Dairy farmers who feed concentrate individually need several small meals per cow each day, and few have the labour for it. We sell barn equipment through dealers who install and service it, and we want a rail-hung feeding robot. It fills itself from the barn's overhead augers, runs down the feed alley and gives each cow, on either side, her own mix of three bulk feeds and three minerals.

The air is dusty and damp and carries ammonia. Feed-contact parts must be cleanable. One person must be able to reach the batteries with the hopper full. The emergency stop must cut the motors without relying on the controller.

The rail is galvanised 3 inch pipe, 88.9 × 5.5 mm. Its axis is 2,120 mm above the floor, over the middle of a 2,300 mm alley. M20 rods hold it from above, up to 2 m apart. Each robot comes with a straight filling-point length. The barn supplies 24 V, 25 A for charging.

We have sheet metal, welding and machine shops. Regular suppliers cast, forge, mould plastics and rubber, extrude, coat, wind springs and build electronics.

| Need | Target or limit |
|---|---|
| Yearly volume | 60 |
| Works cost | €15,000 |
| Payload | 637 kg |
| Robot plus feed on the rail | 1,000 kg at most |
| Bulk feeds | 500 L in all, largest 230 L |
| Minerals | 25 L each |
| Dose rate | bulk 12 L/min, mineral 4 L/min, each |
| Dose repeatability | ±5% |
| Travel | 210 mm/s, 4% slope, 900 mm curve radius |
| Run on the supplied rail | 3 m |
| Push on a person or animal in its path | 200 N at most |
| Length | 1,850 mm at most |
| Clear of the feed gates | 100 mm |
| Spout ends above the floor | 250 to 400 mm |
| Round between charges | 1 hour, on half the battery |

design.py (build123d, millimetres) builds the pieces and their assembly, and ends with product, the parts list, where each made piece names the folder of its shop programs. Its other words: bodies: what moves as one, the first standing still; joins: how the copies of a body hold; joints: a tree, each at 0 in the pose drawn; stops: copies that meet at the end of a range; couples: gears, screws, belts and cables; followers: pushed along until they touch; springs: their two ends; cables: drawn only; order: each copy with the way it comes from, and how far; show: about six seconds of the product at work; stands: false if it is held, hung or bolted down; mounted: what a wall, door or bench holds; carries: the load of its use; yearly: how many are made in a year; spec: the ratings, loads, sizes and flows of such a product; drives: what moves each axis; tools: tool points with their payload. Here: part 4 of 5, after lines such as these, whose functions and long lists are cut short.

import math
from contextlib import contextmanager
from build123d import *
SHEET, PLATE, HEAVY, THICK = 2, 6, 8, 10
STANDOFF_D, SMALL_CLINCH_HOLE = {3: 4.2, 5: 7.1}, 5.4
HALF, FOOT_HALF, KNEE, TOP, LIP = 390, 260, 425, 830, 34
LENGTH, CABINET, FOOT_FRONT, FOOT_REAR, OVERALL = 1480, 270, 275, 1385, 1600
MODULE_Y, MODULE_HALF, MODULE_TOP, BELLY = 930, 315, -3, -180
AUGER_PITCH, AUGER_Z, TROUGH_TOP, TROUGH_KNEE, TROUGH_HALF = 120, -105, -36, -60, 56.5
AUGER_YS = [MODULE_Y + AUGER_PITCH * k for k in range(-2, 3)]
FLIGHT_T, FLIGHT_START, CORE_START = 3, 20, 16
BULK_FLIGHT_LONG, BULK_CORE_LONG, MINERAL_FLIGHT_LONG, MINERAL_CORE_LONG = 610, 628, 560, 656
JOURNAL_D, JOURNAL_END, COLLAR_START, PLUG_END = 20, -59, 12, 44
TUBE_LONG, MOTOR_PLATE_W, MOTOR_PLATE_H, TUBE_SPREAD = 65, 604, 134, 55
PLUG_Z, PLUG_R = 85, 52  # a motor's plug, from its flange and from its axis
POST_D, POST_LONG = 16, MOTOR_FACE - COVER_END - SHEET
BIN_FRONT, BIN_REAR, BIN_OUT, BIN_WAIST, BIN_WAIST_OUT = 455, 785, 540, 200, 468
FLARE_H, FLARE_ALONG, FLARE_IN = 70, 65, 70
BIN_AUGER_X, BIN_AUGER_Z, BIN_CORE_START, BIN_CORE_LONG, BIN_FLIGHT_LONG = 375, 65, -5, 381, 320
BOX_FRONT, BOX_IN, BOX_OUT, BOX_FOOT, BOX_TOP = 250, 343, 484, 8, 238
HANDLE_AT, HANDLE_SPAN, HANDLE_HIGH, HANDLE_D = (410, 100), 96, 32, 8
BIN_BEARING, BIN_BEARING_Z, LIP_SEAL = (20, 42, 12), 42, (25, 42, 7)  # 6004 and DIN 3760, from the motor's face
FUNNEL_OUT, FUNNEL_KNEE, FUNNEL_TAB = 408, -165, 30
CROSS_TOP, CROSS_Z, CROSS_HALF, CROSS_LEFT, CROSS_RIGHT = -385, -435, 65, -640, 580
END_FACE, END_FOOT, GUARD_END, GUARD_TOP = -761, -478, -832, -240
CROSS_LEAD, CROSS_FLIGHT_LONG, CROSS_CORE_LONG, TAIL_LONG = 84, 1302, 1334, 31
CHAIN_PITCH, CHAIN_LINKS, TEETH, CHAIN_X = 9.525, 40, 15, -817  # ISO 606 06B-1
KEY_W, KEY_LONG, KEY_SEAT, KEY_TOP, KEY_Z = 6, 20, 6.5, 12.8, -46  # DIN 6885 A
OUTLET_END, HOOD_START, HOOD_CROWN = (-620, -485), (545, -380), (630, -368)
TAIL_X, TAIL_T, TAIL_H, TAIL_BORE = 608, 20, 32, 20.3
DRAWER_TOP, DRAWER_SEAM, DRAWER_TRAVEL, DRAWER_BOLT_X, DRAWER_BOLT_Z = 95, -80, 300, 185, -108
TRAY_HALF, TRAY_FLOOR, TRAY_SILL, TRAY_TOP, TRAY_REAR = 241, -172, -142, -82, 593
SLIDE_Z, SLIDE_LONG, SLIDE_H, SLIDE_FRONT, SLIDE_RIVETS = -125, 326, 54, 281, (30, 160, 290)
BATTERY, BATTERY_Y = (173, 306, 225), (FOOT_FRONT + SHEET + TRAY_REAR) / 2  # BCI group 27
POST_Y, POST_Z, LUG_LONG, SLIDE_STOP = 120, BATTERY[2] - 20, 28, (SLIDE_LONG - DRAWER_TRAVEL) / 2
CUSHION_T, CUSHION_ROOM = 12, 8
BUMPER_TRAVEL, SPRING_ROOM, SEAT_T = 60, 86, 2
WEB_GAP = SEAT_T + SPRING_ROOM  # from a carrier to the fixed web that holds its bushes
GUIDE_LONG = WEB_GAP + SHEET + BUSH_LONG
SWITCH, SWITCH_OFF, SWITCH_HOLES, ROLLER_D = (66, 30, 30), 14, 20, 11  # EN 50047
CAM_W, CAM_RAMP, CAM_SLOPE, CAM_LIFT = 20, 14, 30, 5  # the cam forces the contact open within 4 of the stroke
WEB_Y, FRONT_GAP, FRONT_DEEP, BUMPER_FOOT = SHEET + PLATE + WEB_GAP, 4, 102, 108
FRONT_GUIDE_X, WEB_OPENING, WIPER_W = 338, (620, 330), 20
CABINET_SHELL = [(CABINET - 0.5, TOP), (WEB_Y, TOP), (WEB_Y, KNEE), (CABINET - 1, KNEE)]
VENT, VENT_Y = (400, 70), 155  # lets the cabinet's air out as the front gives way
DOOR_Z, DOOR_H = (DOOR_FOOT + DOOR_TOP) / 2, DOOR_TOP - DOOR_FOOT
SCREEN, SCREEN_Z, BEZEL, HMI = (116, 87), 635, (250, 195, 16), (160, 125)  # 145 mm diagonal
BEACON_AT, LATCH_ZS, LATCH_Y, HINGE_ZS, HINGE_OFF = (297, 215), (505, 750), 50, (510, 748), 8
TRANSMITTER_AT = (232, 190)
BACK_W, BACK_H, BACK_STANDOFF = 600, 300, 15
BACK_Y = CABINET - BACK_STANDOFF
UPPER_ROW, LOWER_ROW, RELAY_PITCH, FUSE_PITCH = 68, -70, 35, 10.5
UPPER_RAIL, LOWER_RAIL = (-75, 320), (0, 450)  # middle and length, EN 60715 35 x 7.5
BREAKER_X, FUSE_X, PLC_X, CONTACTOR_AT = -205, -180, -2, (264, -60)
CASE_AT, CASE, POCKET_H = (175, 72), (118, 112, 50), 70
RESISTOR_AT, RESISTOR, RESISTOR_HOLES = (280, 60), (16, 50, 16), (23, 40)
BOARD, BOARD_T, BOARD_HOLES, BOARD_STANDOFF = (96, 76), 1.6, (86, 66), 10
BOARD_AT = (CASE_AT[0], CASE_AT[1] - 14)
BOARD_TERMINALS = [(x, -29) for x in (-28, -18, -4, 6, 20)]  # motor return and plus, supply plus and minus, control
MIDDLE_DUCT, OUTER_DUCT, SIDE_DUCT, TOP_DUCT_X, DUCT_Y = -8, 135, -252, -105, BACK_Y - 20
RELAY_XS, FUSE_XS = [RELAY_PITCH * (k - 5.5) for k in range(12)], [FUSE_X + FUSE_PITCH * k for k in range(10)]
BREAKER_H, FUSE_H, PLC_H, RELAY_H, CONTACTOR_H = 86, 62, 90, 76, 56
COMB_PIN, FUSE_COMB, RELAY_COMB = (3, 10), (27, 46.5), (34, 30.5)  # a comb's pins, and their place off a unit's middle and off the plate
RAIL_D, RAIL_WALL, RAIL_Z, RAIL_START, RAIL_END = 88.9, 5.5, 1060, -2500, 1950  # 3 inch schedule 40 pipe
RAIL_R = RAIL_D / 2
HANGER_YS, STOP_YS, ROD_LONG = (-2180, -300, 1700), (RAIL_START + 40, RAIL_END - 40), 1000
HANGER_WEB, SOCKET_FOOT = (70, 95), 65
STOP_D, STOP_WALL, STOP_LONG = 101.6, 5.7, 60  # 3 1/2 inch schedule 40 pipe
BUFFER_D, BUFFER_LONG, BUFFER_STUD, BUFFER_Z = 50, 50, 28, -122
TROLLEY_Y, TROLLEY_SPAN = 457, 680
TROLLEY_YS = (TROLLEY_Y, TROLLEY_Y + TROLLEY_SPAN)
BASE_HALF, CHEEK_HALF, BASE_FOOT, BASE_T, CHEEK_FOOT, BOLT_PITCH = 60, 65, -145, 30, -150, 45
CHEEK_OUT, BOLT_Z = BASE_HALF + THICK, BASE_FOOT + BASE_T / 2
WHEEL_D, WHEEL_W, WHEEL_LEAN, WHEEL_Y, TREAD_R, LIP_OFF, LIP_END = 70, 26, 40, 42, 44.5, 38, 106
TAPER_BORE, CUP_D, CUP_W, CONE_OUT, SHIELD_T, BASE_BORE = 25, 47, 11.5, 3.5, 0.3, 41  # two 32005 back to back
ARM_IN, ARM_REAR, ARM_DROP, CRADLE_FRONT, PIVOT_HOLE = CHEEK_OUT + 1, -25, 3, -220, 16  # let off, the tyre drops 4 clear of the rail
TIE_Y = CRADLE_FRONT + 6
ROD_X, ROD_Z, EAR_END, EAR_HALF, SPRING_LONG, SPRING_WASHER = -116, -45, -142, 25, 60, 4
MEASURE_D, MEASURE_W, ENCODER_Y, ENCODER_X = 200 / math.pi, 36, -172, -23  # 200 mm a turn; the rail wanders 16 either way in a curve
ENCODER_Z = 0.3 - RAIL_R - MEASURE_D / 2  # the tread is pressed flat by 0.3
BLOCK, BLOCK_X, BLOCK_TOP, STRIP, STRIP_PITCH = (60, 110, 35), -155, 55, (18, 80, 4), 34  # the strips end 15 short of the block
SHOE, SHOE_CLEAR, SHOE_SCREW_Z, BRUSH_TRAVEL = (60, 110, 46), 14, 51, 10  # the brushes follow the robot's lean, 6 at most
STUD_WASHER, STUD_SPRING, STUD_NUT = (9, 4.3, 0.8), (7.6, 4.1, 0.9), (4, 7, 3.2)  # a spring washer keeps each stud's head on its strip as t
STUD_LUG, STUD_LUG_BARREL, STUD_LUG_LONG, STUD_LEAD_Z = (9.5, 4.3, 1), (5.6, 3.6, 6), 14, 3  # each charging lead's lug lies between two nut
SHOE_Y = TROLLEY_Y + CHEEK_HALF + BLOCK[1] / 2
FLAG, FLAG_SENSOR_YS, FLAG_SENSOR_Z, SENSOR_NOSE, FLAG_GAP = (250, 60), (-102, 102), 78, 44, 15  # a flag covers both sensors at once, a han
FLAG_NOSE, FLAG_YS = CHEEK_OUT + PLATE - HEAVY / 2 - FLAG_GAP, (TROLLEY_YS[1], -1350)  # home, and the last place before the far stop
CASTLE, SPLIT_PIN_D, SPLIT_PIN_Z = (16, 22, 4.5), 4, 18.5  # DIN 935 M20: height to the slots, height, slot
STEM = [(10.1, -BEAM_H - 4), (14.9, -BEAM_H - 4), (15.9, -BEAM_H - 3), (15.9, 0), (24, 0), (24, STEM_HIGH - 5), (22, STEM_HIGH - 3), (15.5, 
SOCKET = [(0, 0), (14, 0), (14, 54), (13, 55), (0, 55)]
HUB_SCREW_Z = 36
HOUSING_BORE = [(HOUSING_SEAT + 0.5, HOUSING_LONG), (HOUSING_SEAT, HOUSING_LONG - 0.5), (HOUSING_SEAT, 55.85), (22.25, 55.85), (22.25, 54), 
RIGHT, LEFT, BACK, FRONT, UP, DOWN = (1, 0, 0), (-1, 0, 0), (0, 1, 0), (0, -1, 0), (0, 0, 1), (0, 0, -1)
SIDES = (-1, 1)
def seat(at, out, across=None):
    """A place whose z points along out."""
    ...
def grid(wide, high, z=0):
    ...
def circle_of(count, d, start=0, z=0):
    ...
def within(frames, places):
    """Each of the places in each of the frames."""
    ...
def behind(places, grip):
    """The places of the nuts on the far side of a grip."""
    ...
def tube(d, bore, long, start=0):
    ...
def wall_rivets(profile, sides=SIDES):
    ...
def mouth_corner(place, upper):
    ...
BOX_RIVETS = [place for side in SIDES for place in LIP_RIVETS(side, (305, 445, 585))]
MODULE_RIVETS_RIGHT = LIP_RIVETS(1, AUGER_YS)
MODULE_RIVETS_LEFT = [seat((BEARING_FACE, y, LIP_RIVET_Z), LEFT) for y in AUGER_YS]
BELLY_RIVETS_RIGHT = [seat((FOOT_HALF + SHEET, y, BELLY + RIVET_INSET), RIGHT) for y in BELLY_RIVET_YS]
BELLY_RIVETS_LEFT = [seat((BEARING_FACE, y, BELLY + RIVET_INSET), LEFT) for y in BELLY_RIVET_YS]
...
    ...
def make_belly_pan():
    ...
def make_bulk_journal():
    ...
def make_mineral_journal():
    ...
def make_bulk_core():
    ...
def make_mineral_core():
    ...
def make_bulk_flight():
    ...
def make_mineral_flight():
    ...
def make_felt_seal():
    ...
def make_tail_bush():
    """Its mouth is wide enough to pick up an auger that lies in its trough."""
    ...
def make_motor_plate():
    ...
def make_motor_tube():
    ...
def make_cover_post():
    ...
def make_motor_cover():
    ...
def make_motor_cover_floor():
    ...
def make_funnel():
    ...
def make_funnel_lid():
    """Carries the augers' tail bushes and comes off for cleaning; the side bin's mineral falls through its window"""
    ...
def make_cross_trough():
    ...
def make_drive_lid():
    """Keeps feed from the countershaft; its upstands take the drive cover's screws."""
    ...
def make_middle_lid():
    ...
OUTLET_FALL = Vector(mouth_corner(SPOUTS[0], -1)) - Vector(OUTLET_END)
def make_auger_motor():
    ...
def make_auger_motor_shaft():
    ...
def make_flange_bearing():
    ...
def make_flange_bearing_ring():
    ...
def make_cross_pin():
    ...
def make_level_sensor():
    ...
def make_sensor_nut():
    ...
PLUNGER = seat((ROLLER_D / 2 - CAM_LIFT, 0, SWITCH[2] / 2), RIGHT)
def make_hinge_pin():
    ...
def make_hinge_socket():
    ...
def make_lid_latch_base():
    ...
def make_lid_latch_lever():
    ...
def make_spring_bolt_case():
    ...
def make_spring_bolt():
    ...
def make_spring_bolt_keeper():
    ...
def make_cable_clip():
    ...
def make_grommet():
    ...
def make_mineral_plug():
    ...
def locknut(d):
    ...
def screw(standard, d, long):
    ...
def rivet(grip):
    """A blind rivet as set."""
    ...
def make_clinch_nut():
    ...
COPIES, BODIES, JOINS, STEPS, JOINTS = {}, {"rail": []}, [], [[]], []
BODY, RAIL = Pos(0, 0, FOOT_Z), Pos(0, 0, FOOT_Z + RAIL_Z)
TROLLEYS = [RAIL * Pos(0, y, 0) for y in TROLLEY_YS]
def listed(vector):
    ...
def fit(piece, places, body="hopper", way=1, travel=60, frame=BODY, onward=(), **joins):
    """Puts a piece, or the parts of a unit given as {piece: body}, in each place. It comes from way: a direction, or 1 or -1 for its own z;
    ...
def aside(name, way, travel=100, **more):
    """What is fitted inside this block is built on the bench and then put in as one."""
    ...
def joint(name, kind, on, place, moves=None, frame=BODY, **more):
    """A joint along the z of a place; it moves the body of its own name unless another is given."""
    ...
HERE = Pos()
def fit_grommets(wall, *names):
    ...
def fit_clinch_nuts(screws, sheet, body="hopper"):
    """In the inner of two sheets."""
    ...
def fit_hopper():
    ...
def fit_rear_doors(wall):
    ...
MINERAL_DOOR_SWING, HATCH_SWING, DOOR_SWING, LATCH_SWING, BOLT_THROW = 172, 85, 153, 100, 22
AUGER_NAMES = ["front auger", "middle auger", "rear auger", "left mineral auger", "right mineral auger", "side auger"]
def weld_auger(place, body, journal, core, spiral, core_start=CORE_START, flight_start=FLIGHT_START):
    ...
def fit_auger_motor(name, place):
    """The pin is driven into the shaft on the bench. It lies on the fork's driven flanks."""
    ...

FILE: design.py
def fit_flange_bearing(place, on, body, frame=BODY):
    fit("Felt seal", place, on, travel=70, frame=frame)
    fit({"Flange bearing": on, "Flange bearing ring": body}, place, travel=70, frame=frame)
    fit("Cap screw M8x20", within(place, UNIT_SCREWS), on, frame=frame)
    fit("Set screw M6x6", within(place, GRUB_SCREWS), body, travel=20, frame=frame)


def fit_metering_module():
    kinds = ["Bulk"] * 3 + ["Mineral"] * 2
    with aside("metering module", DOWN, 150):
        plate, troughs = fit("Bearing plate", HERE), []
        for kind, y in zip(kinds, AUGER_YS):
            troughs += fit(kind + " trough", Pos(-FOOT_HALF, y, AUGER_Z), travel=160, weld=plate)
        wall = fit("Outlet plate", HERE, way=RIGHT, weld=troughs)
        for kind, y in zip(kinds, AUGER_YS):
            fit(kind + " outlet", seat((FOOT_HALF + SHEET, y, AUGER_Z), RIGHT), weld=wall)
        fit_clinch_nuts(FUNNEL_SCREWS, wall)
    fit("Rivet", MODULE_RIVETS_RIGHT)
    fit("Long rivet", MODULE_RIVETS_LEFT)
    fit("Belly pan", HERE, way=DOWN, travel=400)
    fit("Rivet", BELLY_RIVETS_RIGHT)
    fit("Long rivet", BELLY_RIVETS_LEFT)
    with aside("funnel", RIGHT, 180):
        funnel = fit("Funnel", HERE)
        fit_clinch_nuts(NECK_SCREWS + FUNNEL_LID_SCREWS, funnel)
    fit("Button screw M5x8", FUNNEL_SCREWS)
    for kind, name, place, bearing in zip(kinds, AUGER_NAMES, AUGERS, AUGER_BEARINGS):
        with aside(name, RIGHT, 800):
            pipe = weld_auger(place, name, kind + " journal", kind + " core", kind + " flight")[1]
            if kind == "Bulk":
                fit("Tail journal", place * Pos(0, 0, CORE_START + BULK_CORE_LONG), name, weld=pipe)
            else:
                fit("Mineral plug", place * Pos(0, 0, CORE_START + MINERAL_CORE_LONG), name, press=pipe)
        fit_flange_bearing(bearing, "hopper", name)
    with aside("motor plate", LEFT):
        plate = fit("Motor plate", HERE)
        fit("Motor tube", within(TUBE_BOLTS, Pos(0, 0, -PLATE - TUBE_LONG)), way=-1, weld=plate)
        fit("Cover post", POSTS)
        fit("Cap screw M8x20", behind(POSTS, PLATE))
    fit("Cap screw M8x80", TUBE_BOLTS, travel=300)
    for name, place in zip(AUGER_NAMES, AUGER_MOTORS):
        fit_auger_motor(name, place)
    with aside("funnel lid", RIGHT, 180):
        fit("Funnel lid", HERE)
        fit("Tail bush", TAIL_BUSHES)
        fit("Button screw M5x12", within(TAIL_BUSHES, TAIL_BUSH_SCREWS))
    for name, place in zip(("front lid latch", "rear lid latch"), LID_LATCHES):
        latch = fit({"Lid latch base": "hopper", "Lid latch lever": name}, place, way=Plane(place).x_dir, weld=funnel)
        joint(name, "hinge", "hopper", place, range=[0, LATCH_SWING], holds_by=latch)
    fit("Button screw M5x8", FUNNEL_LID_SCREWS)
    with aside("motor cover", LEFT, 320):
        cover = fit("Motor cover", HERE)
        fit_grommets(fit("Motor cover floor", HERE, way=DOWN, weld=cover), "cover floor")
        fit_grommets(cover, "cover front", "cover rear")
    fit("Button screw M8x16", within(POSTS, Pos(0, 0, POST_LONG + SHEET)))


def fit_side_bin():
    with aside("side bin", RIGHT, 150):
        shell = fit("Bin shell", HERE)
        ends = fit("Bin front", HERE, way=FRONT, travel=100, weld=shell) + fit("Bin rear", HERE, way=BACK, travel=100, weld=shell)
        fit("Bin lip", seat((HALF, (BIN_FRONT + BIN_REAR) / 2, TOP), (FLARE_H, 0, FLARE_IN)), way=LEFT, travel=100, weld=ends)
        fit("Bin pad", BIN_PAD, weld=ends[:1])
        fit("Mineral outlet", seat((BIN_AUGER_X, BIN_REAR, BIN_AUGER_Z), BACK), weld=ends[1:])
        with aside("bin shroud", BACK):
            fit("Bin shroud", HERE, weld=ends[1:])
            fit("Tail bush", BIN_TAIL, travel=130)
            fit("Button screw M5x12", within(BIN_TAIL, TAIL_BUSH_SCREWS))
        fit_clinch_nuts(BIN_BOX_SCREWS, ends[:1])
    fit("Rivet", BIN_RIVETS)
    with aside("side auger cartridge", FRONT, 500):
        bearing = BIN_HOUSING * Pos(0, 0, BIN_BEARING_Z)
        housing = fit("Bin housing", BIN_HOUSING)
        ring = fit({"Bin bearing outer": "hopper", "Bin bearing inner": "side auger"}, bearing, press=housing)[1]
        fit("Housing circlip", bearing * Pos(0, 0, BIN_BEARING[2]), snap=housing)
        fit("Lip seal", BIN_HOUSING * Pos(0, 0, HOUSING_BORE[1][1] - LIP_SEAL[2]), press=housing)
        with aside("side auger", BACK):
            shaft, pipe = weld_auger(BIN_AUGER, "side auger", "Bin journal", "Bin core", "Bin flight", BIN_CORE_START, BIN_CORE_START + FLIGHT_T)
            fit("Mineral plug", BIN_AUGER * Pos(0, 0, BIN_CORE_START + BIN_CORE_LONG), "side auger", press=pipe)
        JOINS.append([*shaft, ring, "press"])
        fit("Journal circlip", behind(bearing, 0), "side auger", snap=shaft)
    fit("Set screw M5x10", within(BIN_PAD, HOUSING_GRUBS), travel=14)
    fit_auger_motor("side auger", BIN_MOTOR)
    with aside("bin motor box", RIGHT, 220):
        box = fit("Bin motor box", HERE)
        fit("Box handle", seat((BOX_OUT, *HANDLE_AT), RIGHT, UP), weld=box)
        fit_grommets(box, "bin box")
    fit("Button screw M5x8", BIN_BOX_SCREWS)


def fit_distributor():
    other_side = Pos(0, 2 * CROSS_HALF + SHEET, 0)
    with aside("distributor", DOWN, 300):
        trough_ = fit("Cross trough", Pos(CROSS_LEFT, MODULE_Y, CROSS_Z))
        fit_clinch_nuts(HOOD_SCREWS, trough_)
        lid = fit("Drive lid", HERE, weld=trough_)
        middle = fit("Middle lid", Pos(-FOOT_HALF, MODULE_Y, CROSS_TOP), weld=trough_)
        fit("Short lid", Pos(FUNNEL_OUT, MODULE_Y, CROSS_TOP), weld=trough_)
        fit("Trough hanger", HERE, weld=middle)
        end = fit("End plate", HERE, way=LEFT, weld=lid)
        cheeks = fit("Outlet cheek", HERE, way=FRONT, weld=trough_ + end) + fit("Outlet cheek", other_side, way=BACK, weld=trough_ + end)
        fit("Outlet floor", seat((OUTLET_END[0], MODULE_Y, OUTLET_END[1]), (-OUTLET_FALL.Y, 0, OUTLET_FALL.X), (OUTLET_FALL.X, 0, OUTLET_FALL.Y)), weld=cheeks)
        fit("Chain floor", Pos(GUARD_END, MODULE_Y, END_FOOT - 0.5), way=LEFT, weld=end)
        fit_clinch_nuts(GUARD_SCREWS, lid)
        with aside("cross auger", RIGHT, 1450):
            pipe = weld_auger(CROSS_AUGER, "cross auger", "Cross journal", "Cross core", "Cross flight")[1]
            fit("Tail journal", CROSS_AUGER * Pos(0, 0, CORE_START + CROSS_CORE_LONG), "cross auger", weld=pipe)
        counter = fit("Countershaft", COUNTERSHAFT, "countershaft", way=-1, travel=560)
        for place, bearing, body in zip((CROSS_AUGER, COUNTERSHAFT), CROSS_BEARINGS, ("cross auger", "countershaft")):
            fit_flange_bearing(bearing, "hopper", body)
            fit("Key", place * seat((KEY_SEAT, 0, KEY_Z), RIGHT, UP), body)
            fit("Sprocket", place * Pos(0, 0, CHAIN_X - END_FACE), body, way=-1)
            fit("Set screw M6x6", place * seat((0, JOURNAL_D / 2 + 6, CHAIN_X - END_FACE + 12.5), BACK), body, travel=12)
        fit("Chain", CROSS_AUGER * Pos(0, 0, CHAIN_X - END_FACE) * Rot(180, 0, 0))
        STEPS[-1][-1] = {"put": ["Chain-1"], "in_place": "wound"}  # laid round both sprockets and closed by its connecting link
        output = fit({"Cross motor": "hopper", "Cross motor shaft": "countershaft"}, CROSS_MOTOR)[1]
        COPIES["Cross motor shaft"][0] *= COUNTER_TURN
        fit("Cap screw M6x14", within(CROSS_MOTOR, MOTOR_SCREWS), travel=260)
        fit("Cross pin", CROSS_MOTOR * COUNTER_TURN * MOTOR_PIN, "countershaft", press=[*counter, output])
        with aside("hood", RIGHT):
            top = fit("Hood top", HERE)
            cheeks = fit("Hood cheek", HERE, way=FRONT, weld=top) + fit("Hood cheek", other_side, way=BACK, weld=top)
            fit("Hood floor", seat((mouth_corner(SPOUTS[1], -1)[0], MODULE_Y, CROSS_Z), RIGHT), way=DOWN, travel=100, weld=cheeks)
            fit("Tail bearing", seat((TAIL_X, MODULE_Y, CROSS_Z), LEFT), travel=100)
            fit("Button screw M8x20", TAIL_SCREWS)
        fit("Button screw M5x8", HOOD_SCREWS)
        for name, place in zip(("left spout", "right spout"), SPOUTS):
            with aside(name, Plane(place).z_dir):
                half = fit("Spout half", place)
                fit_clinch_nuts(within(place, SPOUT_SCREWS[2:]), half)
                half = fit("Spout half", place * Rot(0, 0, 180), way=-Plane(place).y_dir, travel=150, weld=half)
                fit_clinch_nuts(within(place, SPOUT_SCREWS[:2]), half)
            fit("Button screw M5x8", within(place, SPOUT_SCREWS))
        with aside("drive cover", UP, 260):
            cover = fit("Drive cover", HERE)
            fit("Drive cover back", HERE, way=BACK, weld=cover)
            fit("Chain guard", HERE, way=LEFT, travel=100, weld=cover)
        fit("Button screw M5x8", GUARD_SCREWS)
    fit("Cap screw M8x16", HANGER_BOLTS)
    fit("Button screw M5x8", NECK_SCREWS)


SPRINGS, FOLLOWERS = [], []


def fit_bumper(name, carriers, web, fit_skin, grip, fit_face=None):
    """With the fixed web on the bench: bushes and switches, then the skin with its rods and springs, then the washers that keep it in."""
    guides, webs = within(carriers, GUIDES), within(carriers, WEB_BACK)
    fit("Small clinch nut", within(carriers, WEB_NUTS), travel=15, press=web)
    fit("Guide bush", within(webs, GUIDES))
    fit("Cap screw M4x10", within(carriers, BUSH_SCREWS), travel=90)
    plungers = [fit({"Bumper switch": "hopper", "Bumper switch plunger": f"{name} switch {k}"}, place)[1] for k, place in enumerate(webs, 1)]
    fit("Cap screw M4x35", within(webs, SWITCH_SCREWS))
    joint(name, "slide", "hopper", carriers[0], range=[0, BUMPER_TRAVEL])
    with aside(name + " skin", -Plane(carriers[0]).z_dir, 200):
        skin, cams = fit_skin(), []
        for place in carriers:
            cams += fit("Switch cam", place, name, weld=fit("Bumper carrier", place, name, travel=120, weld=skin))
        fit("Guide rod", guides, name)
        fit("Button screw M8x20", behind(guides, grip), name)
        if fit_face:
            fit_face(skin)
        fit("Spring sleeve", guides, name, travel=GUIDE_LONG + 10)
        springs = fit("Bumper spring", within(guides, Pos(0, 0, SEAT_T)), name, travel=GUIDE_LONG + 10)
    fit("Stop washer", within(guides, Pos(0, 0, GUIDE_LONG)), name)
    fit("Button screw M8x16", within(guides, Pos(0, 0, GUIDE_LONG + SHEET)), name)
    for k, (place, *pair) in enumerate(zip(webs, plungers, cams), 1):
        joint(f"{name} switch {k}", "slide", "hopper", place * PLUNGER, range=[0, CAM_LIFT])
        FOLLOWERS.append({"joint": f"{name} switch {k}", "between": pair, "toward": -1})
    SPRINGS.extend({"copy": copy, "from": [name, listed((BODY * place * Pos(0, 0, SEAT_T)).position)], "to": ["hopper", listed((BODY * place * Pos(0, 0, WEB_GAP)).position)]} for copy, place in zip(springs, guides))


def fit_front_skin():
    name = "front bumper"
    front = fit("Cabinet front", HERE, name)
    fit("Front bumper", HERE, name, way=DOWN, weld=front)
    fit("Hinge pin", within(DOOR_HINGES, Rot(0, 0, 90)), name, way=FRONT, weld=front)
    return front


def fit_rear_bumper():
    with aside("rear bumper", BACK, 200):
        fit_bumper("rear bumper", REAR_CARRIERS, fit("Rear bracket", HERE), lambda: fit("Rear bumper", HERE, "rear bumper"), PLATE + SHEET)
    fit("Rivet", BRACKET_RIVETS)


def fit_panel():
    with aside("electrical panel", FRONT, 300):
        on = dict(frame=BODY * BACK_PLATE)
        plate = fit("Back plate", HERE, **on)
        fit("Board standoff", within(Pos(*BOARD_AT, -SHEET), grid(*BOARD_HOLES)), way=-1, press=plate, **on)
        fit("Small clinch nut", BACK_NUTS, press=plate, **on)
        fit("Resistor nut", behind(within(Pos(*RESISTOR_AT), RESISTOR_SCREWS), 2 * SHEET), press=plate, **on)
        upper = fit("Upper DIN rail", Pos(UPPER_RAIL[0], UPPER_ROW), **on)
        lower = fit("Lower DIN rail", Pos(LOWER_RAIL[0], LOWER_ROW), **on)
        fit("Pan screw M4x8", RAIL_SCREWS, **on)
        fit("Breaker", Pos(BREAKER_X, UPPER_ROW), snap=upper, **on)
        fuses = fit("Fuse holder", [Pos(x, UPPER_ROW) for x in FUSE_XS[:7] + FUSE_XS[9:]], travel=100, snap=upper, **on)
        heavy = fit("Heavy fuse holder", [Pos(x, UPPER_ROW) for x in FUSE_XS[7:9]], travel=100, snap=upper, **on)
        fit("Controller", Pos(PLC_X, UPPER_ROW), travel=100, snap=upper, **on)
        relays = fit("Relay", [Pos(x, LOWER_ROW) for x in RELAY_XS], travel=100, snap=lower, **on)
        fit("Drive comb", Pos(FUSE_XS[0], UPPER_ROW + FUSE_COMB[0], FUSE_COMB[1]), press=fuses[:7] + heavy[:1], **on)
        fit("Charging comb", Pos(FUSE_XS[8], UPPER_ROW - FUSE_COMB[0], FUSE_COMB[1]), press=fuses[7:] + heavy[1:], **on)
        fit("Return comb", Pos(RELAY_XS[0], LOWER_ROW + RELAY_COMB[0], RELAY_COMB[1]), press=relays, **on)
        fit("Contactor", Pos(*CONTACTOR_AT), **on)
        fit("Pan screw M4x8", within(Pos(*CONTACTOR_AT), CONTACTOR_SCREWS), **on)
        fit("Brake resistor", Pos(*RESISTOR_AT), **on)
        fit("Pan screw M3x6", within(Pos(*RESISTOR_AT), RESISTOR_SCREWS), **on)
        fit("Speed board", Pos(*BOARD_AT, BOARD_STANDOFF - SHEET), **on)
        fit("Pan screw M3x6", within(Pos(*BOARD_AT), grid(*BOARD_HOLES, BOARD_STANDOFF - SHEET + BOARD_T)), **on)
        with aside("controller case", FRONT):
            fit("Controller case", Pos(*CASE_AT), **on)
            fit("Speed knob", within(Pos(*CASE_AT), KNOBS), **on)
            fit("Knob nut", behind(within(Pos(*CASE_AT), KNOBS), SHEET), **on)
            fit("Controller pocket", POCKET, **on)
            fit("Rivet", within(POCKET, POCKET_RIVETS), **on)
        fit("Pan screw M4x8", within(POCKET, POCKET_SCREWS), **on)
        fit("Long duct", [Pos(0, y) for y in (MIDDLE_DUCT, -OUTER_DUCT)], glue=plate, **on)
        fit("Short duct", [Pos(TOP_DUCT_X, OUTER_DUCT), Pos(SIDE_DUCT, 0) * Rot(0, 0, 90)], glue=plate, **on)
    fit("Button screw M5x8", within(BACK_PLATE, BACK_SCREWS))


def fit_panel_unit(piece, place, body):
    fit(piece, place, body)
    fit("Panel nut", behind(place, SHEET), body)


def fit_door(front):
    fit("Door gasket", seat((0, 0, DOOR_Z), FRONT), "front bumper", glue=front)
    with aside("door", UP, DOOR_H + 50, turn={"at": listed((BODY * DOOR_HINGES[0]).position), "axis": list(DOWN), "angle": 90}):
        leaf = fit("Door frame", HERE, "door")
        fit("Hinge socket", DOOR_HINGES, "door", way=LEFT, weld=leaf)
        panel = fit("Control panel", HERE, "door", way=BACK)
        fit("Rivet", DOOR_RIVETS, "door")
        screen = on_panel(0, SCREEN_Z)
        fit("Clinch nut", within(screen, HMI_NUTS), "door", press=panel)
        fit("Screen bezel", screen, "door", weld=panel)
        fit({"Touchscreen": "door", "Touchscreen glass": "door"}, screen, way=-1)
        fit("Button screw M5x8", behind(within(screen, HMI_NUTS), SHEET + 3), "door")
        units = [{"Stop button": "door", "Stop button head": "stop button"}, "Selector", "Selector", "Selector", "Buzzer", {"Battery meter": "door", "Battery meter dial": "door"}]
        for unit, place in zip(units, CONTROLS):
            fit_panel_unit(unit, place, "door")
        JOINS.append(["Battery meter dial-1", "Battery meter-1", "glue"])  # the meter is sold with its dial cover on
    for name, place in zip(("lower latch", "upper latch"), LATCHES):
        latch = fit({"Latch base": "front bumper", "Latch lever": name}, place, way=RIGHT, travel=120, weld=front)
        joint(name, "hinge", "front bumper", place, range=[0, LATCH_SWING], holds_by=latch)
    joint("door", "hinge", "front bumper", DOOR_HINGES[0] * Rot(180, 0, 0), range=[0, DOOR_SWING], after={"lower latch": LATCH_SWING, "upper latch": LATCH_SWING}, holds_by=[latch[1], *leaf], lifts_off=True)
    joint("stop button", "slide", "door", CONTROLS[0] * Rot(180, 0, 0), range=[0, 5], holds_by=["Stop button-1", "Stop button head-1"])


def fit_cabinet():
    with aside("cabinet", FRONT, 300):
        shell = fit("Cabinet shell", HERE)
        fit_panel_unit("Beacon", Pos(*BEACON_AT, TOP), "hopper")
        fit_panel_unit("Fill transmitter", Pos(*TRANSMITTER_AT, TOP), "hopper")
        fit_grommets(shell, "roof", "battery", "floor left", "floor right")
        fit("Cabinet wiper", seat((0, WEB_Y, (KNEE + TOP) / 2), FRONT), glue=shell)
        fit("Vent filter", Pos(0, VENT_Y, KNEE + SHEET), glue=shell)
        fit_bumper("front bumper", FRONT_CARRIERS, shell, fit_front_skin, PLATE, fit_door)
    fit("Rivet", wall_rivets(CABINET_SHELL))


BATTERIES = [Pos(side * BATTERY[0] / 2, BATTERY_Y, TRAY_FLOOR + SHEET) * Rot(0, 0, 90 + 90 * side) for side in SIDES]
PLUS_POST, *LUGS = within(BATTERIES, [Pos(0, -end * POST_Y, POST_Z) for end in SIDES])  # the lugs point to the middle


def fit_battery_box():
    with aside("battery box", FRONT, 650):
        box = fit("Battery box", HERE)
        fit_grommets(box, "box left", "box right")
        slide = {"Drawer slide": "hopper", "Drawer slide runner": "drawer"}
        fit(slide, SLIDES[0])
        fit({**slide, "Slide lock lever": "drawer"}, SLIDES[1])
        fit("Rivet", SLIDE_RIVETS_OUT)
        with aside("drawer", FRONT, 350):
            tray = fit("Battery tray", HERE, "drawer")
            fit_clinch_nuts(STRAP_SCREWS, tray, "drawer")
            with aside("drawer front", FRONT):
                fit("Drawer apron", HERE, "drawer", way=FRONT, weld=fit("Drawer front", HERE, "drawer"))
            fit("Button screw M8x16", DRAWER_BOLTS, "drawer")
            fit("Locknut M8", behind(DRAWER_BOLTS, 2 * SHEET), "drawer")
        fit("Rivet", SLIDE_RIVETS_IN, "drawer")
        for place in BATTERIES:
            fit("Battery", place, "drawer", travel=250)
        with aside("battery strap", UP, 250):
            strap = fit("Battery strap", HERE, "drawer")
            fit("Battery cushion", Pos(0, BATTERY_Y, TRAY_FLOOR + SHEET + BATTERY[2] + CUSHION_ROOM), "drawer", way=DOWN, travel=250, glue=strap)
        fit("Button screw M5x8", STRAP_SCREWS, "drawer")
        fit("Main fuse", PLUS_POST, "drawer")
        fit("Cable lug", LUGS, "drawer")
        fit("Locknut M8", within(LUGS, Pos(0, 0, 1.5)), "drawer")
    fit("Rivet", BOX_RIVETS)
    joint("drawer", "slide", "hopper", seat((0, SLIDE_FRONT, SLIDE_Z), FRONT), range=[0, DRAWER_TRAVEL], holds_by=["Drawer slide-2", "Drawer slide runner-2"])


WHEELS = []


def fit_trolley(name, frame):
    """The welded frame with its four wheels, and the base with the swivel's bearings and king pin."""
    on, foot = dict(frame=frame), Pos(0, 0, BASE_FOOT)
    cheek = fit("Trolley cheek", CHEEKS[0], name, **on)
    yokes = fit("Trolley yoke", [seat((0, end * WHEEL_Y, 0), FRONT) for end in SIDES], name, way=LEFT, weld=cheek, **on)
    fit("Trolley cheek", CHEEKS[1], name, way=LEFT, weld=yokes, **on)
    for place in within(CHEEKS, CHEEK_WHEELS):
        wheel = f"wheel {len(WHEELS) + 1}"
        WHEELS.append((wheel, name, frame * place))
        with aside(wheel, -Plane(place).z_dir):
            rim = fit("Carrying wheel", place, wheel, **on)
            ring = fit({"Wheel bearing outer": wheel, "Wheel bearing inner": name}, place, way=-1, press=rim, **on)[1]
            fit("Wheel circlip", place * Pos(0, 0, -9.25), wheel, way=-1, snap=rim, **on)
            axle = fit("Wheel axle", place, name, press=[ring], **on)
            fit("Axle circlip", place * Pos(0, 0, -8.5), name, way=-1, snap=axle, **on)
        STEPS[-1][-1] = {"put": ["@" + wheel], "path": [listed(Plane(place).z_dir * -50), [0, 0, 120]]}
        fit("Locknut M16", place * Pos(0, 0, LIP_OFF + THICK), name, **on)
    with aside(name + " base", DOWN):
        base = fit("Trolley base", foot, name, **on)
        bearing, (lower, upper) = {"Swivel bearing outer": name, "Swivel bearing inner": "hopper"}, within(foot, SWIVEL_BEARINGS)
        fit(bearing, lower, press=base, **on)
        fit("Cone spacer", foot * Pos(0, 0, CUP_W), **on)
        upper_cone = fit(bearing, upper, press=base, **on)[1:]
        fit("Dust shield", within(foot, SWIVEL_BEARINGS), **on)
        fit("King pin", foot, travel=260, press=upper_cone, **on)


def fit_tensioner(name, frame, arm, bracket, rod, coil, keeper):
    """The sprung arm's bracket, rod and spring, on a trolley's left."""
    on = dict(frame=frame)
    fit("Pivot bolt", cheek_bolt(-1, -1), name, **on)
    fit(bracket, HERE, name, way=BACK, travel=150, **on)
    fit("Bolt M12x35", [cheek_bolt(-1, k, HEAVY) for k in (0, 1)], name, **on)
    fit("Nut M12", behind(TENSION_ROD, HEAVY), name, way=LEFT, **on)
    fit(rod, TENSION_ROD, name, travel=220, **on)
    copy, = fit(coil, SPRING_SEAT, name, travel=120, **on)
    fit("Spring washer", SPRING_SEAT * Pos(0, 0, SPRING_LONG), name, **on)
    fit(keeper, SPRING_SEAT * Pos(0, 0, SPRING_LONG + SPRING_WASHER), name, **on)
    SPRINGS.append({"copy": copy, "from": [arm, listed((frame * SPRING_SEAT).position)], "to": [name, listed((frame * SPRING_SEAT * Pos(0, 0, SPRING_LONG)).position)]})
    joint(arm, "hinge", name, cheek_bolt(1, -1), range=[0, ARM_DROP], **on)

CHARGING_STUDS = behind(within(within(CONTACT_BLOCK, STRIPS), STRIP_SCREWS), BLOCK[2] + STRIP[2] / 2)
CHARGING_NUTS = within(CHARGING_STUDS, Pos(0, 0, STUD_WASHER[2] + STUD_SPRING[2]))
CHARGING_LUGS = within(CHARGING_NUTS[1::2], Pos(0, 0, STUD_NUT[2]) * Rot(0, 0, 90))


def fit_drive_trolley():
    name, on = "drive trolley", dict(frame=TROLLEYS[0])
    with aside(name, UP, 300):
        fit_trolley(name, TROLLEYS[0])
        fit("Bolt M12x30", [cheek_bolt(1, k) for k in (0, 1)], name, **on)
        with aside("cradle", FRONT, 120):
            tie = fit("Cradle tie", seat((0, TIE_Y, CHEEK_FOOT + 5), FRONT, UP), "cradle", **on)
            fit("Drive arm", HERE, "cradle", way=RIGHT, weld=tie, **on)
            fit("Spring arm", HERE, "cradle", way=LEFT, weld=tie, **on)
        fit("Pivot bolt", cheek_bolt(1, -1), name, **on)
        with aside("traction wheel", DOWN, 200):
            hub = fit("Traction hub", TRACTION, "traction wheel", **on)
            fit("Traction tyre", TRACTION, "traction wheel", way=-1, overmould=hub, **on)
        with aside("travel motor", RIGHT, 260):
            fit({"Travel motor": "cradle", "Travel motor shaft": "traction wheel"}, WORM_DRIVE, **on)
            fit("Key", TRACTION * seat((KEY_SEAT, 0, 0), RIGHT, UP), "traction wheel", **on)
        fit("Cap screw M8x16", within(WORM_DRIVE, WORM_SCREWS), "cradle", travel=100, **on)
        fit("Set screw M8x10", TRACTION * seat((-20, 0, HUB_SCREW_Z), LEFT), "traction wheel", **on)
        fit_flange_bearing(OUTBOARD, "cradle", "traction wheel", **on)
        fit_tensioner(name, TROLLEYS[0], "cradle", "Traction bracket", "Bolt M12x200", "Traction spring", {"Tension nut": name, "Tension lever": name})
        fit("Contact block", CONTACT_BLOCK, name, way=BACK, **on)
        fit("Cap screw M6x20", within(CONTACT_BLOCK, BLOCK_SCREWS), name, **on)
        fit("Contact strip", within(CONTACT_BLOCK, STRIPS), name, **on)
        fit("Sunk screw M4x50", within(within(CONTACT_BLOCK, STRIPS), STRIP_SCREWS), name, **on)
        fit("Washer M4", CHARGING_STUDS, name, travel=16, **on)
        fit("Spring washer M4", within(CHARGING_STUDS, Pos(0, 0, STUD_WASHER[2])), name, travel=16, **on)
        fit("Nut M4", CHARGING_NUTS, name, travel=16, **on)
        fit("Charging lug", CHARGING_LUGS, name, travel=16, **on)
        fit("Nut M4", within(CHARGING_LUGS, Pos(0, 0, STUD_LUG[2])), name, travel=16, **on)
    joint("traction wheel", "hinge", "cradle", TRACTION, **on)


def fit_free_trolley():
    name, on = "free trolley", dict(frame=TROLLEYS[1])
    with aside(name, UP, 300):
        fit_trolley(name, TROLLEYS[1])
        fit("Sensor bracket", HERE, name, way=RIGHT, **on)
        fit("Bolt M12x35", [cheek_bolt(1, k, PLATE) for k in (-1, 0, 1)], name, **on)
        sensors = [seat((CHEEK_OUT + PLATE, y, FLAG_SENSOR_Z), RIGHT, UP) for y in FLAG_SENSOR_YS]
        fit("Flag sensor", sensors, name, **on)
        fit("Sensor nut", behind(sensors, PLATE), name, **on)
        with aside("encoder arm", FRONT, 120):
            fit("Encoder arm", HERE, "encoder arm", **on)
            fit({"Encoder": "encoder arm", "Encoder shaft": "measuring wheel"}, ENCODER, **on)
            fit("Pan screw M4x14", behind(within(ENCODER, ENCODER_HOLES), HEAVY), "encoder arm", **on)
            wheel = seat((0, ENCODER_Y, ENCODER_Z), LEFT, FRONT)
            fit("Measuring wheel", wheel, "measuring wheel", way=-1, **on)
            fit("Set screw M4x4", wheel * WHEEL_GRUB, "measuring wheel", **on)
        fit_tensioner(name, TROLLEYS[1], "encoder arm", "Encoder bracket", "Bolt M12x180", "Encoder spring", "Locknut M12")
    joint("measuring wheel", "hinge", "encoder arm", ENCODER, **on)


def fit_rail():
    on, socket_top = dict(body="rail", frame=RAIL), RAIL_R + SOCKET_FOOT + SOCKET[-1][1]
    with aside("rail", BACK, RAIL_END - RAIL_START):
        rail = fit("Rail", HERE, **on)
        for y in HANGER_YS:
            fit("Hanger socket", Pos(0, y, RAIL_R + SOCKET_FOOT), weld=fit("Hanger web", Pos(0, y, RAIL_R), weld=rail, **on), **on)
        fit("Rail flag", [seat((HEAVY / 2, y, RAIL_R), RIGHT, UP) for y in FLAG_YS], way=UP, weld=rail, **on)
        fit("Shoe arm", Pos(0, SHOE_Y + SHOE[1] / 2, 0), weld=rail, **on)
    fit("Hanger rod", [Pos(0, y, socket_top - 30 + ROD_LONG) for y in HANGER_YS], **on)
    fit("Nut M20", [Pos(0, y, socket_top) for y in HANGER_YS], travel=ROD_LONG, **on)
    fit("Charging shoe", SHOE_PLACE, travel=100, **on)
    collector = STEPS[-1][-1]
    for k, (pole, place) in enumerate(zip(("plus brush", "minus brush"), within(SHOE_PLACE, BRUSHES)), 1):
        brush, = fit("Charging brushes", place, pole, frame=RAIL)
        collector["put"] += STEPS[-1].pop()["put"]  # the brushes come in their shoe
        joint(pole, "slide", "rail", place, frame=RAIL, range=[-BRUSH_TRAVEL, BRUSH_TRAVEL])
        FOLLOWERS.append({"joint": pole, "between": [brush, f"Contact strip-{k}", "Contact block-1"], "toward": -1})
    fit("Cap screw M6x20", within(within(SHOE_PLACE, SHOE_HOLES), Pos(0, 0, THICK)), **on)
    for name, place in zip(("front stop", "rear stop"), STOPS):
        with aside(name, -Plane(place).z_dir):
            fit("Stop plate", place, way=DOWN, weld=fit("Stop sleeve", place, **on), **on)
            buffer = place * Pos(0, BUFFER_Z, THICK / 2)
            fit("Buffer", buffer, **on)
            fit("Locknut M10", behind(buffer, THICK), **on)
    bolts = [seat((STOP_D / 2, y, 0), RIGHT) for y in STOP_YS]
    fit("Bolt M12x120", bolts, travel=140, **on)
    fit("Locknut M12", behind(bolts, STOP_D), **on)
    fit("Rail plug", [seat((0, RAIL_START, 0), FRONT), seat((0, RAIL_END, 0), BACK)], press=rail, **on)


TRAVEL = [stop - side * (THICK / 2 + BUFFER_LONG) - face - y for side, stop, face, y in zip(SIDES, STOP_YS, (TIE_Y, CHEEK_HALF), TROLLEY_YS)]
SWIVEL = 30  # the rail steers the trolleys: 22 degrees in a curve of 900 radius, none on this straight length
joint("travel", "slide", "rail", seat((0, 0, 0), BACK), "hopper", TROLLEYS[0], range=TRAVEL)  # it is the two trolleys that ride the rail
joint("front swivel", "hinge", "hopper", Pos(0, 0, BASE_FOOT), "drive trolley", TROLLEYS[0], range=[-SWIVEL, SWIVEL])
joint("rear swivel", "hinge", "hopper", Pos(0, 0, BASE_FOOT), "free trolley", TROLLEYS[1], range=[-SWIVEL, SWIVEL])
fit_rear_doors(fit_hopper())
fit_metering_module()
fit_distributor()
fit_rear_bumper()
fit_panel()
fit_cabinet()
fit_side_bin()
fit_battery_box()
fit_drive_trolley()
fit_free_trolley()
KING_NUTS = [seat((0, y, TOP + STEM[0][1]), DOWN, RIGHT) for y in TROLLEY_YS]
fit("Castle nut", KING_NUTS, travel=40, onward=[(FOOT_HALF, 0, 0), (0, 0, 200)])
fit("Split pin", within(KING_NUTS, seat((0, 0, SPLIT_PIN_Z), RIGHT, UP)))
fit_rail()
for auger, place in zip([*AUGER_NAMES, "cross auger", "countershaft"], [*AUGERS, BIN_AUGER, CROSS_AUGER, COUNTERSHAFT]):
    joint(auger, "hinge", "hopper", place)
for wheel, trolley, place in WHEELS:
    joint(wheel, "hinge", trolley, place, frame=HERE)



CABLES, RED, BLUE, GREY, SHEATH = [], "red plastic", "blue plastic", "grey plastic", "black rubber"
LOOP = "loop"


def cable(d, finish, *route):
    """A cable along corners in the body's frame, bent round each. A name changes the body that holds it; corners of a LOOP hang free."""
    body, corners, through = "hopper", [], []
    for item in route:
        if isinstance(item, str):
            body = item
        elif not corners or (Vector(item) - corners[-1][1]).length > 0.1:
            corners.append((body, Vector(item)))
    ways = [(b - a).normalized() for (_, a), (_, b) in zip(corners, corners[1:])]
    for (body, corner), before, after in zip(corners, ways[:1] + ways, ways + ways[-1:]):
        reach = 3.1 * d * math.tan(math.radians(before.get_angle(after)) / 2)
        points = [(corner - before * reach, before), (corner + after * reach, after)] if reach > 0.5 else [(corner, after)]
        through += [[body, listed(point + BODY.position), listed(way)] for point, way in points if body != LOOP]
    CABLES.append({"d": d, "finish": finish, "through": through})


def beside(spine, offset):
    """The corners of one cable of a bundle, which starts so far off the bundle's spine."""
    spine = [Vector(p) for p in spine]
    ways = [(b - a).normalized() for a, b in zip(spine, spine[1:])]
    corners = [spine[0] + Vector(offset)]
    for corner, way, onward in zip(spine[1:], ways, ways[1:] + ways[-1:]):
        corners.append(corners[-1] + way * ((corner - corners[-1]).dot(way + onward) / way.dot(way + onward)))
    return corners


def point(place, x=0, y=0, z=0):
    return (place * Pos(x, y, z)).position


def through(grommet, out):
    return point(GROMMETS[grommet], z=out)


def on_plate(x, y, off=20):
    return point(BACK_PLATE, x, y, off)


def on_trolley(k, place):
    return (TROLLEYS[k] * place).position - BODY.position


def to_duct(terminal, duct_y, off):
    """From a terminal through the nearest slot into a duct."""
    x, y = terminal
    slot, way = round(2 * x / RELAY_PITCH) * RELAY_PITCH / 2, math.copysign(1, duct_y - y)
    if abs(slot - x) < 2.2 or x > RELAY_XS[-1] + RELAY_PITCH:
        return [on_plate(x, y, off), on_plate(x, duct_y, off)]
    return [on_plate(x, y, off), on_plate(x, y + 5 * way, off), on_plate(slot, duct_y - 18 * way, off), on_plate(slot, duct_y, off)]


def panel_wire(d, finish, start, end, off, duct_y=MIDDLE_DUCT):
    cable(d, finish, *to_duct(start, duct_y, off), *to_duct(end, duct_y, off)[::-1])


# Terminals as (x, y) on the back plate: 1 is a unit's upper side, -1 its lower. A PLC terminal is counted by the duct's slots.
breaker = lambda pole, side: (RELAY_XS[0] + (pole - 1) * RELAY_PITCH / 4, UPPER_ROW + side * BREAKER_H / 2)
fuse = lambda k, side: (FUSE_XS[k], UPPER_ROW + side * FUSE_H / 2)
relay = lambda k, side: (RELAY_XS[k], LOWER_ROW + side * RELAY_H / 2)
plc = lambda slot, side: (slot * RELAY_PITCH / 2, UPPER_ROW + side * PLC_H / 2)
contactor = lambda k: (CONTACTOR_AT[0] + 12 * k, CONTACTOR_AT[1] + CONTACTOR_H / 2)
board_terminal = lambda k: (BOARD_AT[0] + BOARD_TERMINALS[k][0], BOARD_AT[1] + BOARD_TERMINALS[k][1])
CROSS_RELAY, REVERSE_RELAY, STOP_RELAY, CHARGE_RELAY, SIDE_RELAY, RUN_RELAY, BACK_RELAY = 5, 6, 7, 8, 9, 10, 11
TRAVEL_FUSE, CHARGE_FUSE, CONTROL_FUSE = 7, 8, 9
BOARD_TOP = BOARD_STANDOFF - SHEET + BOARD_T


def wire_batteries():
    link_start, link_end, minus = (point(lug, LUG_LONG, 0, 4.2) for lug in LUGS)
    cable(6, SHEATH, "drawer", link_start, link_end)
    spine = [(0, 330, 100), (-170, 325, 150), (SIDE_DUCT, 290, 355), through("battery", 35), through("battery", -20)]
    for pole, finish, start in ((1, RED, point(PLUS_POST, 11, 0, 6)), (-1, SHEATH, minus)):
        run = beside(spine[::-1], (0, 4 * pole, 0))[::-1]
        rise = [(-12 * pole, start.Y, start.Z), (-12 * pole, start.Y - 8, 90)]
        cable(6, finish, "drawer", start, *rise, "hopper", *run, on_plate(SIDE_DUCT, OUTER_DUCT + 4, 20 - 4 * pole), *to_duct(breaker(pole, 1), OUTER_DUCT + 4, 20 - 4 * pole)[::-1])


def wire_panel():
    cable(6, RED, *to_duct(breaker(1, -1), MIDDLE_DUCT - 3, 28), *to_duct(contactor(-1), MIDDLE_DUCT - 3, 28)[::-1])
    cable(6, RED, *to_duct(contactor(1), MIDDLE_DUCT - 3, 21), on_plate(RELAY_XS[8], MIDDLE_DUCT - 3, 21), on_plate(RELAY_XS[8], OUTER_DUCT + 4, 21), *to_duct(fuse(7, 1), OUTER_DUCT + 4, 21)[::-1])
    for k, target in enumerate([*range(6), SIDE_RELAY]):
        panel_wire(2.8, RED, fuse(k, -1), relay(target, 1), 9 + 3 * k)
    for k, slot in zip([*range(7), CHARGE_RELAY, SIDE_RELAY, RUN_RELAY, BACK_RELAY], (-4, -4, -3, -3, -2, -1, 1, 2, 2, 3, 3)):
        panel_wire(1.8, GREY, plc(slot, -1), relay(k, 1), 30 - 2 * k)
    cable(6, BLUE, on_plate(*breaker(-1, -1), 20), on_plate(breaker(-1, -1)[0], MIDDLE_DUCT - 14), on_plate(RELAY_XS[0] - 12, relay(0, 1)[1]))
    panel_wire(2.8, BLUE, breaker(-1, -1), plc(0, -1), 12)
    panel_wire(4, RED, breaker(1, -1), fuse(CONTROL_FUSE, -1), 16)
    panel_wire(1.8, RED, fuse(CONTROL_FUSE, 1), plc(-4, 1), 12, OUTER_DUCT)
    panel_wire(2.8, RED, relay(CROSS_RELAY, -1), relay(REVERSE_RELAY, -1), 10, -OUTER_DUCT)
    panel_wire(3.4, RED, relay(RUN_RELAY, -1), relay(BACK_RELAY, -1), 10, -OUTER_DUCT)
    panel_wire(1.8, GREY, relay(RUN_RELAY, -1), relay(BACK_RELAY, -1), 28, -OUTER_DUCT)
    for finish, off in ((RED, 12), (BLUE, 28)):
        panel_wire(3.4, finish, relay(RUN_RELAY, 1), relay(BACK_RELAY, 1), off)
    panel_wire(3.4, GREY, plc(1, -1), relay(STOP_RELAY, 1), 24)
    panel_wire(3.4, GREY, relay(STOP_RELAY, 1), contactor(0), 14)
    cable(4, RED, on_plate(*relay(CHARGE_RELAY, 1), 11), on_plate(RELAY_XS[CHARGE_RELAY], OUTER_DUCT - 4, 11), *to_duct(fuse(CHARGE_FUSE, 1), OUTER_DUCT - 4, 11)[::-1])
    (x, y), lug, off = RESISTOR_AT, RESISTOR[1] / 2 + 10, RESISTOR[2] / 2
    cable(3.4, RED, on_plate(x, y - lug, off), on_plate(x, MIDDLE_DUCT + 5, off), *to_duct(relay(RUN_RELAY, 1), MIDDLE_DUCT + 5, off)[::-1])
    cable(3.4, BLUE, on_plate(x, y + lug, off), on_plate(x, y + lug + 12, off), on_plate(x, y + lug + 12, 30), on_plate(x, MIDDLE_DUCT + 5, 30), *to_duct(relay(BACK_RELAY, 1), MIDDLE_DUCT + 5, 30)[::-1])
    ends = [(BLUE, relay(BACK_RELAY, 1)), (RED, relay(RUN_RELAY, 1)), (RED, fuse(TRAVEL_FUSE, -1)), (BLUE, breaker(-1, -1)), (GREY, plc(4, -1))]
    for k, (finish, end) in enumerate(ends):
        cable(3.4, finish, *to_duct(board_terminal(k), MIDDLE_DUCT, BOARD_TOP + 2), *to_duct(end, MIDDLE_DUCT, 25 - 4 * k)[::-1])
    for knob in within(BACK_PLATE * Pos(*CASE_AT), KNOBS):
        cable(3, GREY, point(knob, z=-16), point(knob, z=-38), (knob.position.X, BACK_Y - BOARD_TOP, point(knob, z=-38).Z))


def from_relay(k, off=20):
    """Straight down through the lower duct."""
    return [on_plate(*relay(k, -1), off), on_plate(RELAY_XS[k], -OUTER_DUCT - 26, off)]


def down_to_box(floor, side):
    """Behind the bumper and past the batteries, and out through the battery box's side."""
    inner = through(side, -52)
    return [through(floor, -18), through(floor, 30), (through(floor, 0).X, 310, 335), (inner.X, inner.Y, 70), inner, through(side, 50)]


def switch_gland(carrier, out=0):
    return point(carrier * WEB_BACK, SWITCH_OFF + SWITCH[0] + out, 0, SWITCH[2] / 2)


def wire_augers():
    entry = through("cover front", 40)
    spine = [*down_to_box("floor left", "box left"), entry, through("cover front", -10)]
    *motors, cross, switch = [beside(spine, place.position) for place in [*circle_of(6, 14), HERE]]
    for k, (run, motor) in enumerate(zip(motors, AUGER_MOTORS)):
        cable(7, SHEATH, *from_relay(k), *run[:-1], (run[-1].X, AUGER_YS[k], run[-1].Z), point(motor, -PLUG_R - 35, 0, PLUG_Z), point(motor, -PLUG_R, 0, PLUG_Z))
    under, plug = through("cover floor", 40), point(CROSS_MOTOR, 0, -PLUG_R, PLUG_Z)
    cable(7, SHEATH, *from_relay(REVERSE_RELAY), *cross, through("cover floor", BELLY - entry.Z), under, (plug.X, under.Y, under.Z), (plug.X, plug.Y, under.Z), plug)
    lower, upper = REAR_CARRIERS
    behind_y, out = FOOT_REAR + 55, switch_gland(lower, 20)
    cable(5, GREY, *from_relay(STOP_RELAY), *switch[:-1], through("cover rear", 40), (out.X, behind_y, entry.Z), (out.X, behind_y, out.Z), out, switch_gland(lower))
    cable(5, GREY, switch_gland(lower), out, switch_gland(upper, 20), switch_gland(upper))
    for side, carrier in zip(SIDES, FRONT_CARRIERS):
        start, out, x, floor = from_relay(STOP_RELAY, 27), switch_gland(carrier, 20), side * (FRONT_GUIDE_X - 40), KNEE + 14
        cable(5, GREY, start[0], (start[0].X, start[0].Y, floor), (start[0].X, VENT_Y + 20, floor), (x, VENT_Y + 20, floor), (x, out.Y, floor), (x, out.Y, out.Z), out, switch_gland(carrier))
    plug = point(BIN_MOTOR, -PLUG_R, 0, PLUG_Z)
    cable(7, SHEATH, *from_relay(SIDE_RELAY), *down_to_box("floor right", "box right"), (370, 420, -25), through("bin box", 28), through("bin box", BOX_FOOT - plug.Z), plug)


def from_top(terminal, off):
    """Straight up through the upper duct."""
    return to_duct(terminal, OUTER_DUCT, off)[:-1] + [to_duct(terminal, OUTER_DUCT + 28, off)[-1]]


def wire_trolleys():
    spine = [through("roof", -18), through("roof", 34), (-60, TROLLEY_Y - 90, TOP + 16)]
    run, low = beside(spine, (0, -6, 0)), -OUTER_DUCT - 43
    plug = on_trolley(0, WORM_DRIVE * Pos(40 + PLUG_R, PLUG_Z, 55))
    panel = [on_plate(*relay(BACK_RELAY, -1)), on_plate(RELAY_XS[-1], low), on_plate(120, low, 60), on_plate(-285, low, 60), on_plate(-285, 165, 45)]
    cable(8, SHEATH, *panel, run[0] - Vector(0, 0, 12), run[1], LOOP, (-150, TROLLEY_Y - 20, TOP + 14), "cradle", (60, TROLLEY_Y - 70, TOP + 14), plug - Vector(0, 0, 28), plug)
    for finish, start, x, lug in zip((RED, BLUE), ([on_plate(*relay(CHARGE_RELAY, 1), 29), on_plate(RELAY_XS[CHARGE_RELAY], OUTER_DUCT + 28, 29), on_plate(-90, OUTER_DUCT + 28, 29)], [on_plate(*breaker(-1, -1), 48), on_plate(breaker(-1, -1)[0], 5, 48), on_plate(-232, 5, 70), on_plate(-232, 160, 60)]), (7, -7), CHARGING_LUGS):
        end, out = (on_trolley(0, lug * Pos(STUD_LUG_LONG + off, 0, STUD_LEAD_Z)) for off in (0, 20))
        cable(4, finish, *start, *beside(spine, (x, -1, 0))[:2], LOOP, (-260, TROLLEY_Y, TOP + 30), "drive trolley", (out.X, out.Y - 6, TOP + 70), out - Vector(0, 0, 140), out, end)
    encoder = on_trolley(1, ENCODER * Pos(0, 0, 42))
    flags = [on_trolley(1, Pos(CHEEK_OUT + PLATE + 45, y, FLAG_SENSOR_Z)) for y in FLAG_SENSOR_YS]
    for k, (body, side, end) in enumerate([("encoder arm", -1, encoder), *(("free trolley", 1, tail) for tail in flags)]):
        run = beside([*spine, (-45, TROLLEY_Y, TOP + 14), (0, TROLLEY_Y + 140, TOP + 14), (0, TROLLEY_YS[1] - 330, TOP + 14)], (5 * k - 5, 5, 0))
        out = end + Vector(side * 28, 0, 0)
        cable(5, GREY, *from_top(plc(k - 3, 1), 22), *run, LOOP, (side * (220 + 6 * k), TROLLEY_YS[1] - 200, TOP + 20), body, (side * (95 + 6 * k), TROLLEY_YS[1] - 100, TOP + 60), out - Vector(0, 0, 50), out, end)


def wire_sensors_and_door():
    spine = [through("bulkhead", 24), through("bulkhead", -40), (-43, 420, TOP - 11), (-43, 480, TOP - 11)]
    for k, bracket in enumerate(LEVEL_BRACKETS):
        run, out = beside(spine, (5.5 * k - 5.5, 0, 0)), point(bracket, z=75)
        cable(5, GREY, *from_top(plc(k - 2, 1), 12), *run[:-1], (run[-1].X, out.Y, run[-1].Z), out, point(bracket, z=PLATE + 45))
    for slot, at in ((3, BEACON_AT), (4, TRANSMITTER_AT)):
        cable(4, GREY, *from_top(plc(slot, 1), 30), (at[0] - 60, 150, TOP - 45), (*at, TOP - 70), (*at, TOP - 42))
    spine = [(-230, 62, 760), (-285, 62, 760), (-150, 130, 630), (-285, 100, 500), (-285, BACK_Y - 110, 500), on_plate(-260, 36, 110), on_plate(-120, 36, 110)]
    starts = [point(place, z=-42) for place in CONTROLS] + [point(on_panel(-50, SCREEN_Z), z=-40)]
    for k, (start, place) in enumerate(zip(starts, [*circle_of(6, 8), HERE])):
        run, x = beside(spine, (0, place.position.X, place.position.Y)), RELAY_XS[STOP_RELAY] - 17 * k
        end = [(x, run[-1].Y, run[-1].Z), on_plate(x, 36, 74.5)] if k else [(x, run[-1].Y, run[-1].Z), on_plate(x, LOWER_ROW + 28, 80), on_plate(x, LOWER_ROW + 28, 30.5)]
        rise = [(start.X - 6 * k, run[0].Y, run[0].Z)] * (run[0].Z - start.Z > 30)
        cable(4, GREY, "door", start, (start.X, run[0].Y, start.Z), *rise, run[1], LOOP, run[2], "hopper", *run[3:-1], *end)


wire_batteries()
wire_panel()
wire_augers()
wire_trolleys()
wire_sensors_and_door()


def placed(name, piece):
    return [place * piece for place in COPIES[name]]


if __name__ == "__main__":
    assembly = Compound(children=[
        *placed("Left wall", make_left_wall()),  # Left wall
        *placed("Divider", make_divider()),  # Divider
        *placed("Baffle", make_baffle()),  # Baffle
        *placed("Rivet", rivet(2 * SHEET)),  # Rivet
        *placed("Right mineral floor", make_right_mineral_floor()),  # Right mineral floor
        *placed("Left mineral floor", make_left_mineral_floor()),  # Left mineral floor
        *placed("Rear slope", make_rear_slope()),  # Rear slope
        *placed("Rear partition", make_rear_partition()),  # Rear partition
        *placed("Front partition", make_front_partition()),  # Front partition
        *placed("Bulkhead", make_bulkhead()),  # Bulkhead
        *placed("Panel standoff", tube(STANDOFF_D[5], 5, BACK_STANDOFF)),  # Panel standoff
        *placed("Grommet", make_grommet()),  # Grommet
        *placed("Rear step", make_rear_step()),  # Rear step
        *placed("Rear wall", make_rear_wall()),  # Rear wall
        *placed("Right wall", make_right_wall()),  # Right wall
        *placed("Beam", make_beam()),  # Beam
        *placed("Beam plate", make_beam_plate()),  # Beam plate
        *placed("Beam brace", make_beam_brace()),  # Beam brace
        *placed("Bolt M8x16", screw("ISO4017", 8, 16)),  # Bolt M8x16
        *placed("Stem", make_stem()),  # Stem
        *placed("Level bracket", make_level_bracket()),  # Level bracket
        *placed("Level sensor", make_level_sensor()),  # Level sensor
        *placed("Sensor nut", make_sensor_nut()),  # Sensor nut
        *placed("Cable clip", make_cable_clip()),  # Cable clip
        *placed("Pan screw M4x8", screw("ISO7045", 4, 8)),  # Pan screw M4x8
        *placed("Bolt M10x25", screw("ISO4017", 10, 25)),  # Bolt M10x25
        *placed("Locknut M10", locknut(10)),  # Locknut M10
        *placed("Mineral door", make_mineral_door()),  # Mineral door
        *placed("Hinge socket", make_hinge_socket()),  # Hinge socket
        *placed("Hinge pin", make_hinge_pin()),  # Hinge pin
        *placed("Spring bolt case", make_spring_bolt_case()),  # Spring bolt case
        *placed("Spring bolt", make_spring_bolt()),  # Spring bolt
        *placed("Spring bolt keeper", make_spring_bolt_keeper()),  # Spring bolt keeper
        *placed("Hatch", make_hatch()),  # Hatch
        *placed("Bearing plate", make_bearing_plate()),  # Bearing plate
        *placed("Bulk trough", make_bulk_trough()),  # Bulk trough
        *placed("Mineral trough", make_mineral_trough()),  # Mineral trough
        *placed("Outlet plate", make_outlet_plate()),  # Outlet plate
        *placed("Bulk outlet", make_bulk_outlet()),  # Bulk outlet
        *placed("Mineral outlet", make_mineral_outlet()),  # Mineral outlet
        *placed("Clinch nut", make_clinch_nut()),  # Clinch nut
        *placed("Long rivet", rivet(THICK + SHEET)),  # Long rivet
        *placed("Belly pan", make_belly_pan()),  # Belly pan
        *placed("Bulk journal", make_bulk_journal()),  # Bulk journal
        *placed("Bulk core", make_bulk_core()),  # Bulk core
        *placed("Bulk flight", make_bulk_flight()),  # Bulk flight
        *placed("Felt seal", make_felt_seal()),  # Felt seal
        *placed("Flange bearing", make_flange_bearing()),  # Flange bearing
        *placed("Flange bearing ring", make_flange_bearing_ring()),  # Flange bearing ring
        *placed("Cap screw M8x20", screw("ISO4762", 8, 20)),  # Cap screw M8x20
        *placed("Set screw M6x6", screw("ISO4026", 6, 6)),  # Set screw M6x6
        *placed("Mineral journal", make_mineral_journal()),  # Mineral journal
        *placed("Mineral core", make_mineral_core()),  # Mineral core
        *placed("Mineral flight", make_mineral_flight()),  # Mineral flight
        *placed("Mineral plug", make_mineral_plug()),  # Mineral plug
        *placed("Motor tube", make_motor_tube()),  # Motor tube
        *placed("Motor plate", make_motor_plate()),  # Motor plate
        *placed("Cover post", make_cover_post()),  # Cover post
        *placed("Cap screw M8x80", screw("ISO4762", 8, 80)),  # Cap screw M8x80
        *placed("Auger motor", make_auger_motor()),  # Auger motor
        *placed("Auger motor shaft", make_auger_motor_shaft()),  # Auger motor shaft
        *placed("Cap screw M6x14", screw("ISO4762", 6, 14)),  # Cap screw M6x14
        *placed("Cross pin", make_cross_pin()),  # Cross pin
        *placed("Funnel", make_funnel()),  # Funnel
        *placed("Funnel lid", make_funnel_lid()),  # Funnel lid
        *placed("Tail bush", make_tail_bush()),  # Tail bush
        *placed("Button screw M5x12", screw("ISO7380", 5, 12)),  # Button screw M5x12
        *placed("Lid latch base", make_lid_latch_base()),  # Lid latch base
        *placed("Lid latch lever", make_lid_latch_lever()),  # Lid latch lever
        *placed("Button screw M5x8", screw("ISO7380", 5, 8)),  # Button screw M5x8
        *placed("Motor cover", make_motor_cover()),  # Motor cover
        *placed("Motor cover floor", make_motor_cover_floor()),  # Motor cover floor
        *placed("Button screw M8x16", screw("ISO7380", 8, 16)),  # Button screw M8x16
        *placed("Cross trough", make_cross_trough()),  # Cross trough
        *placed("Drive lid", make_drive_lid()),  # Drive lid
        *placed("Middle lid", make_middle_lid()),  # Middle lid
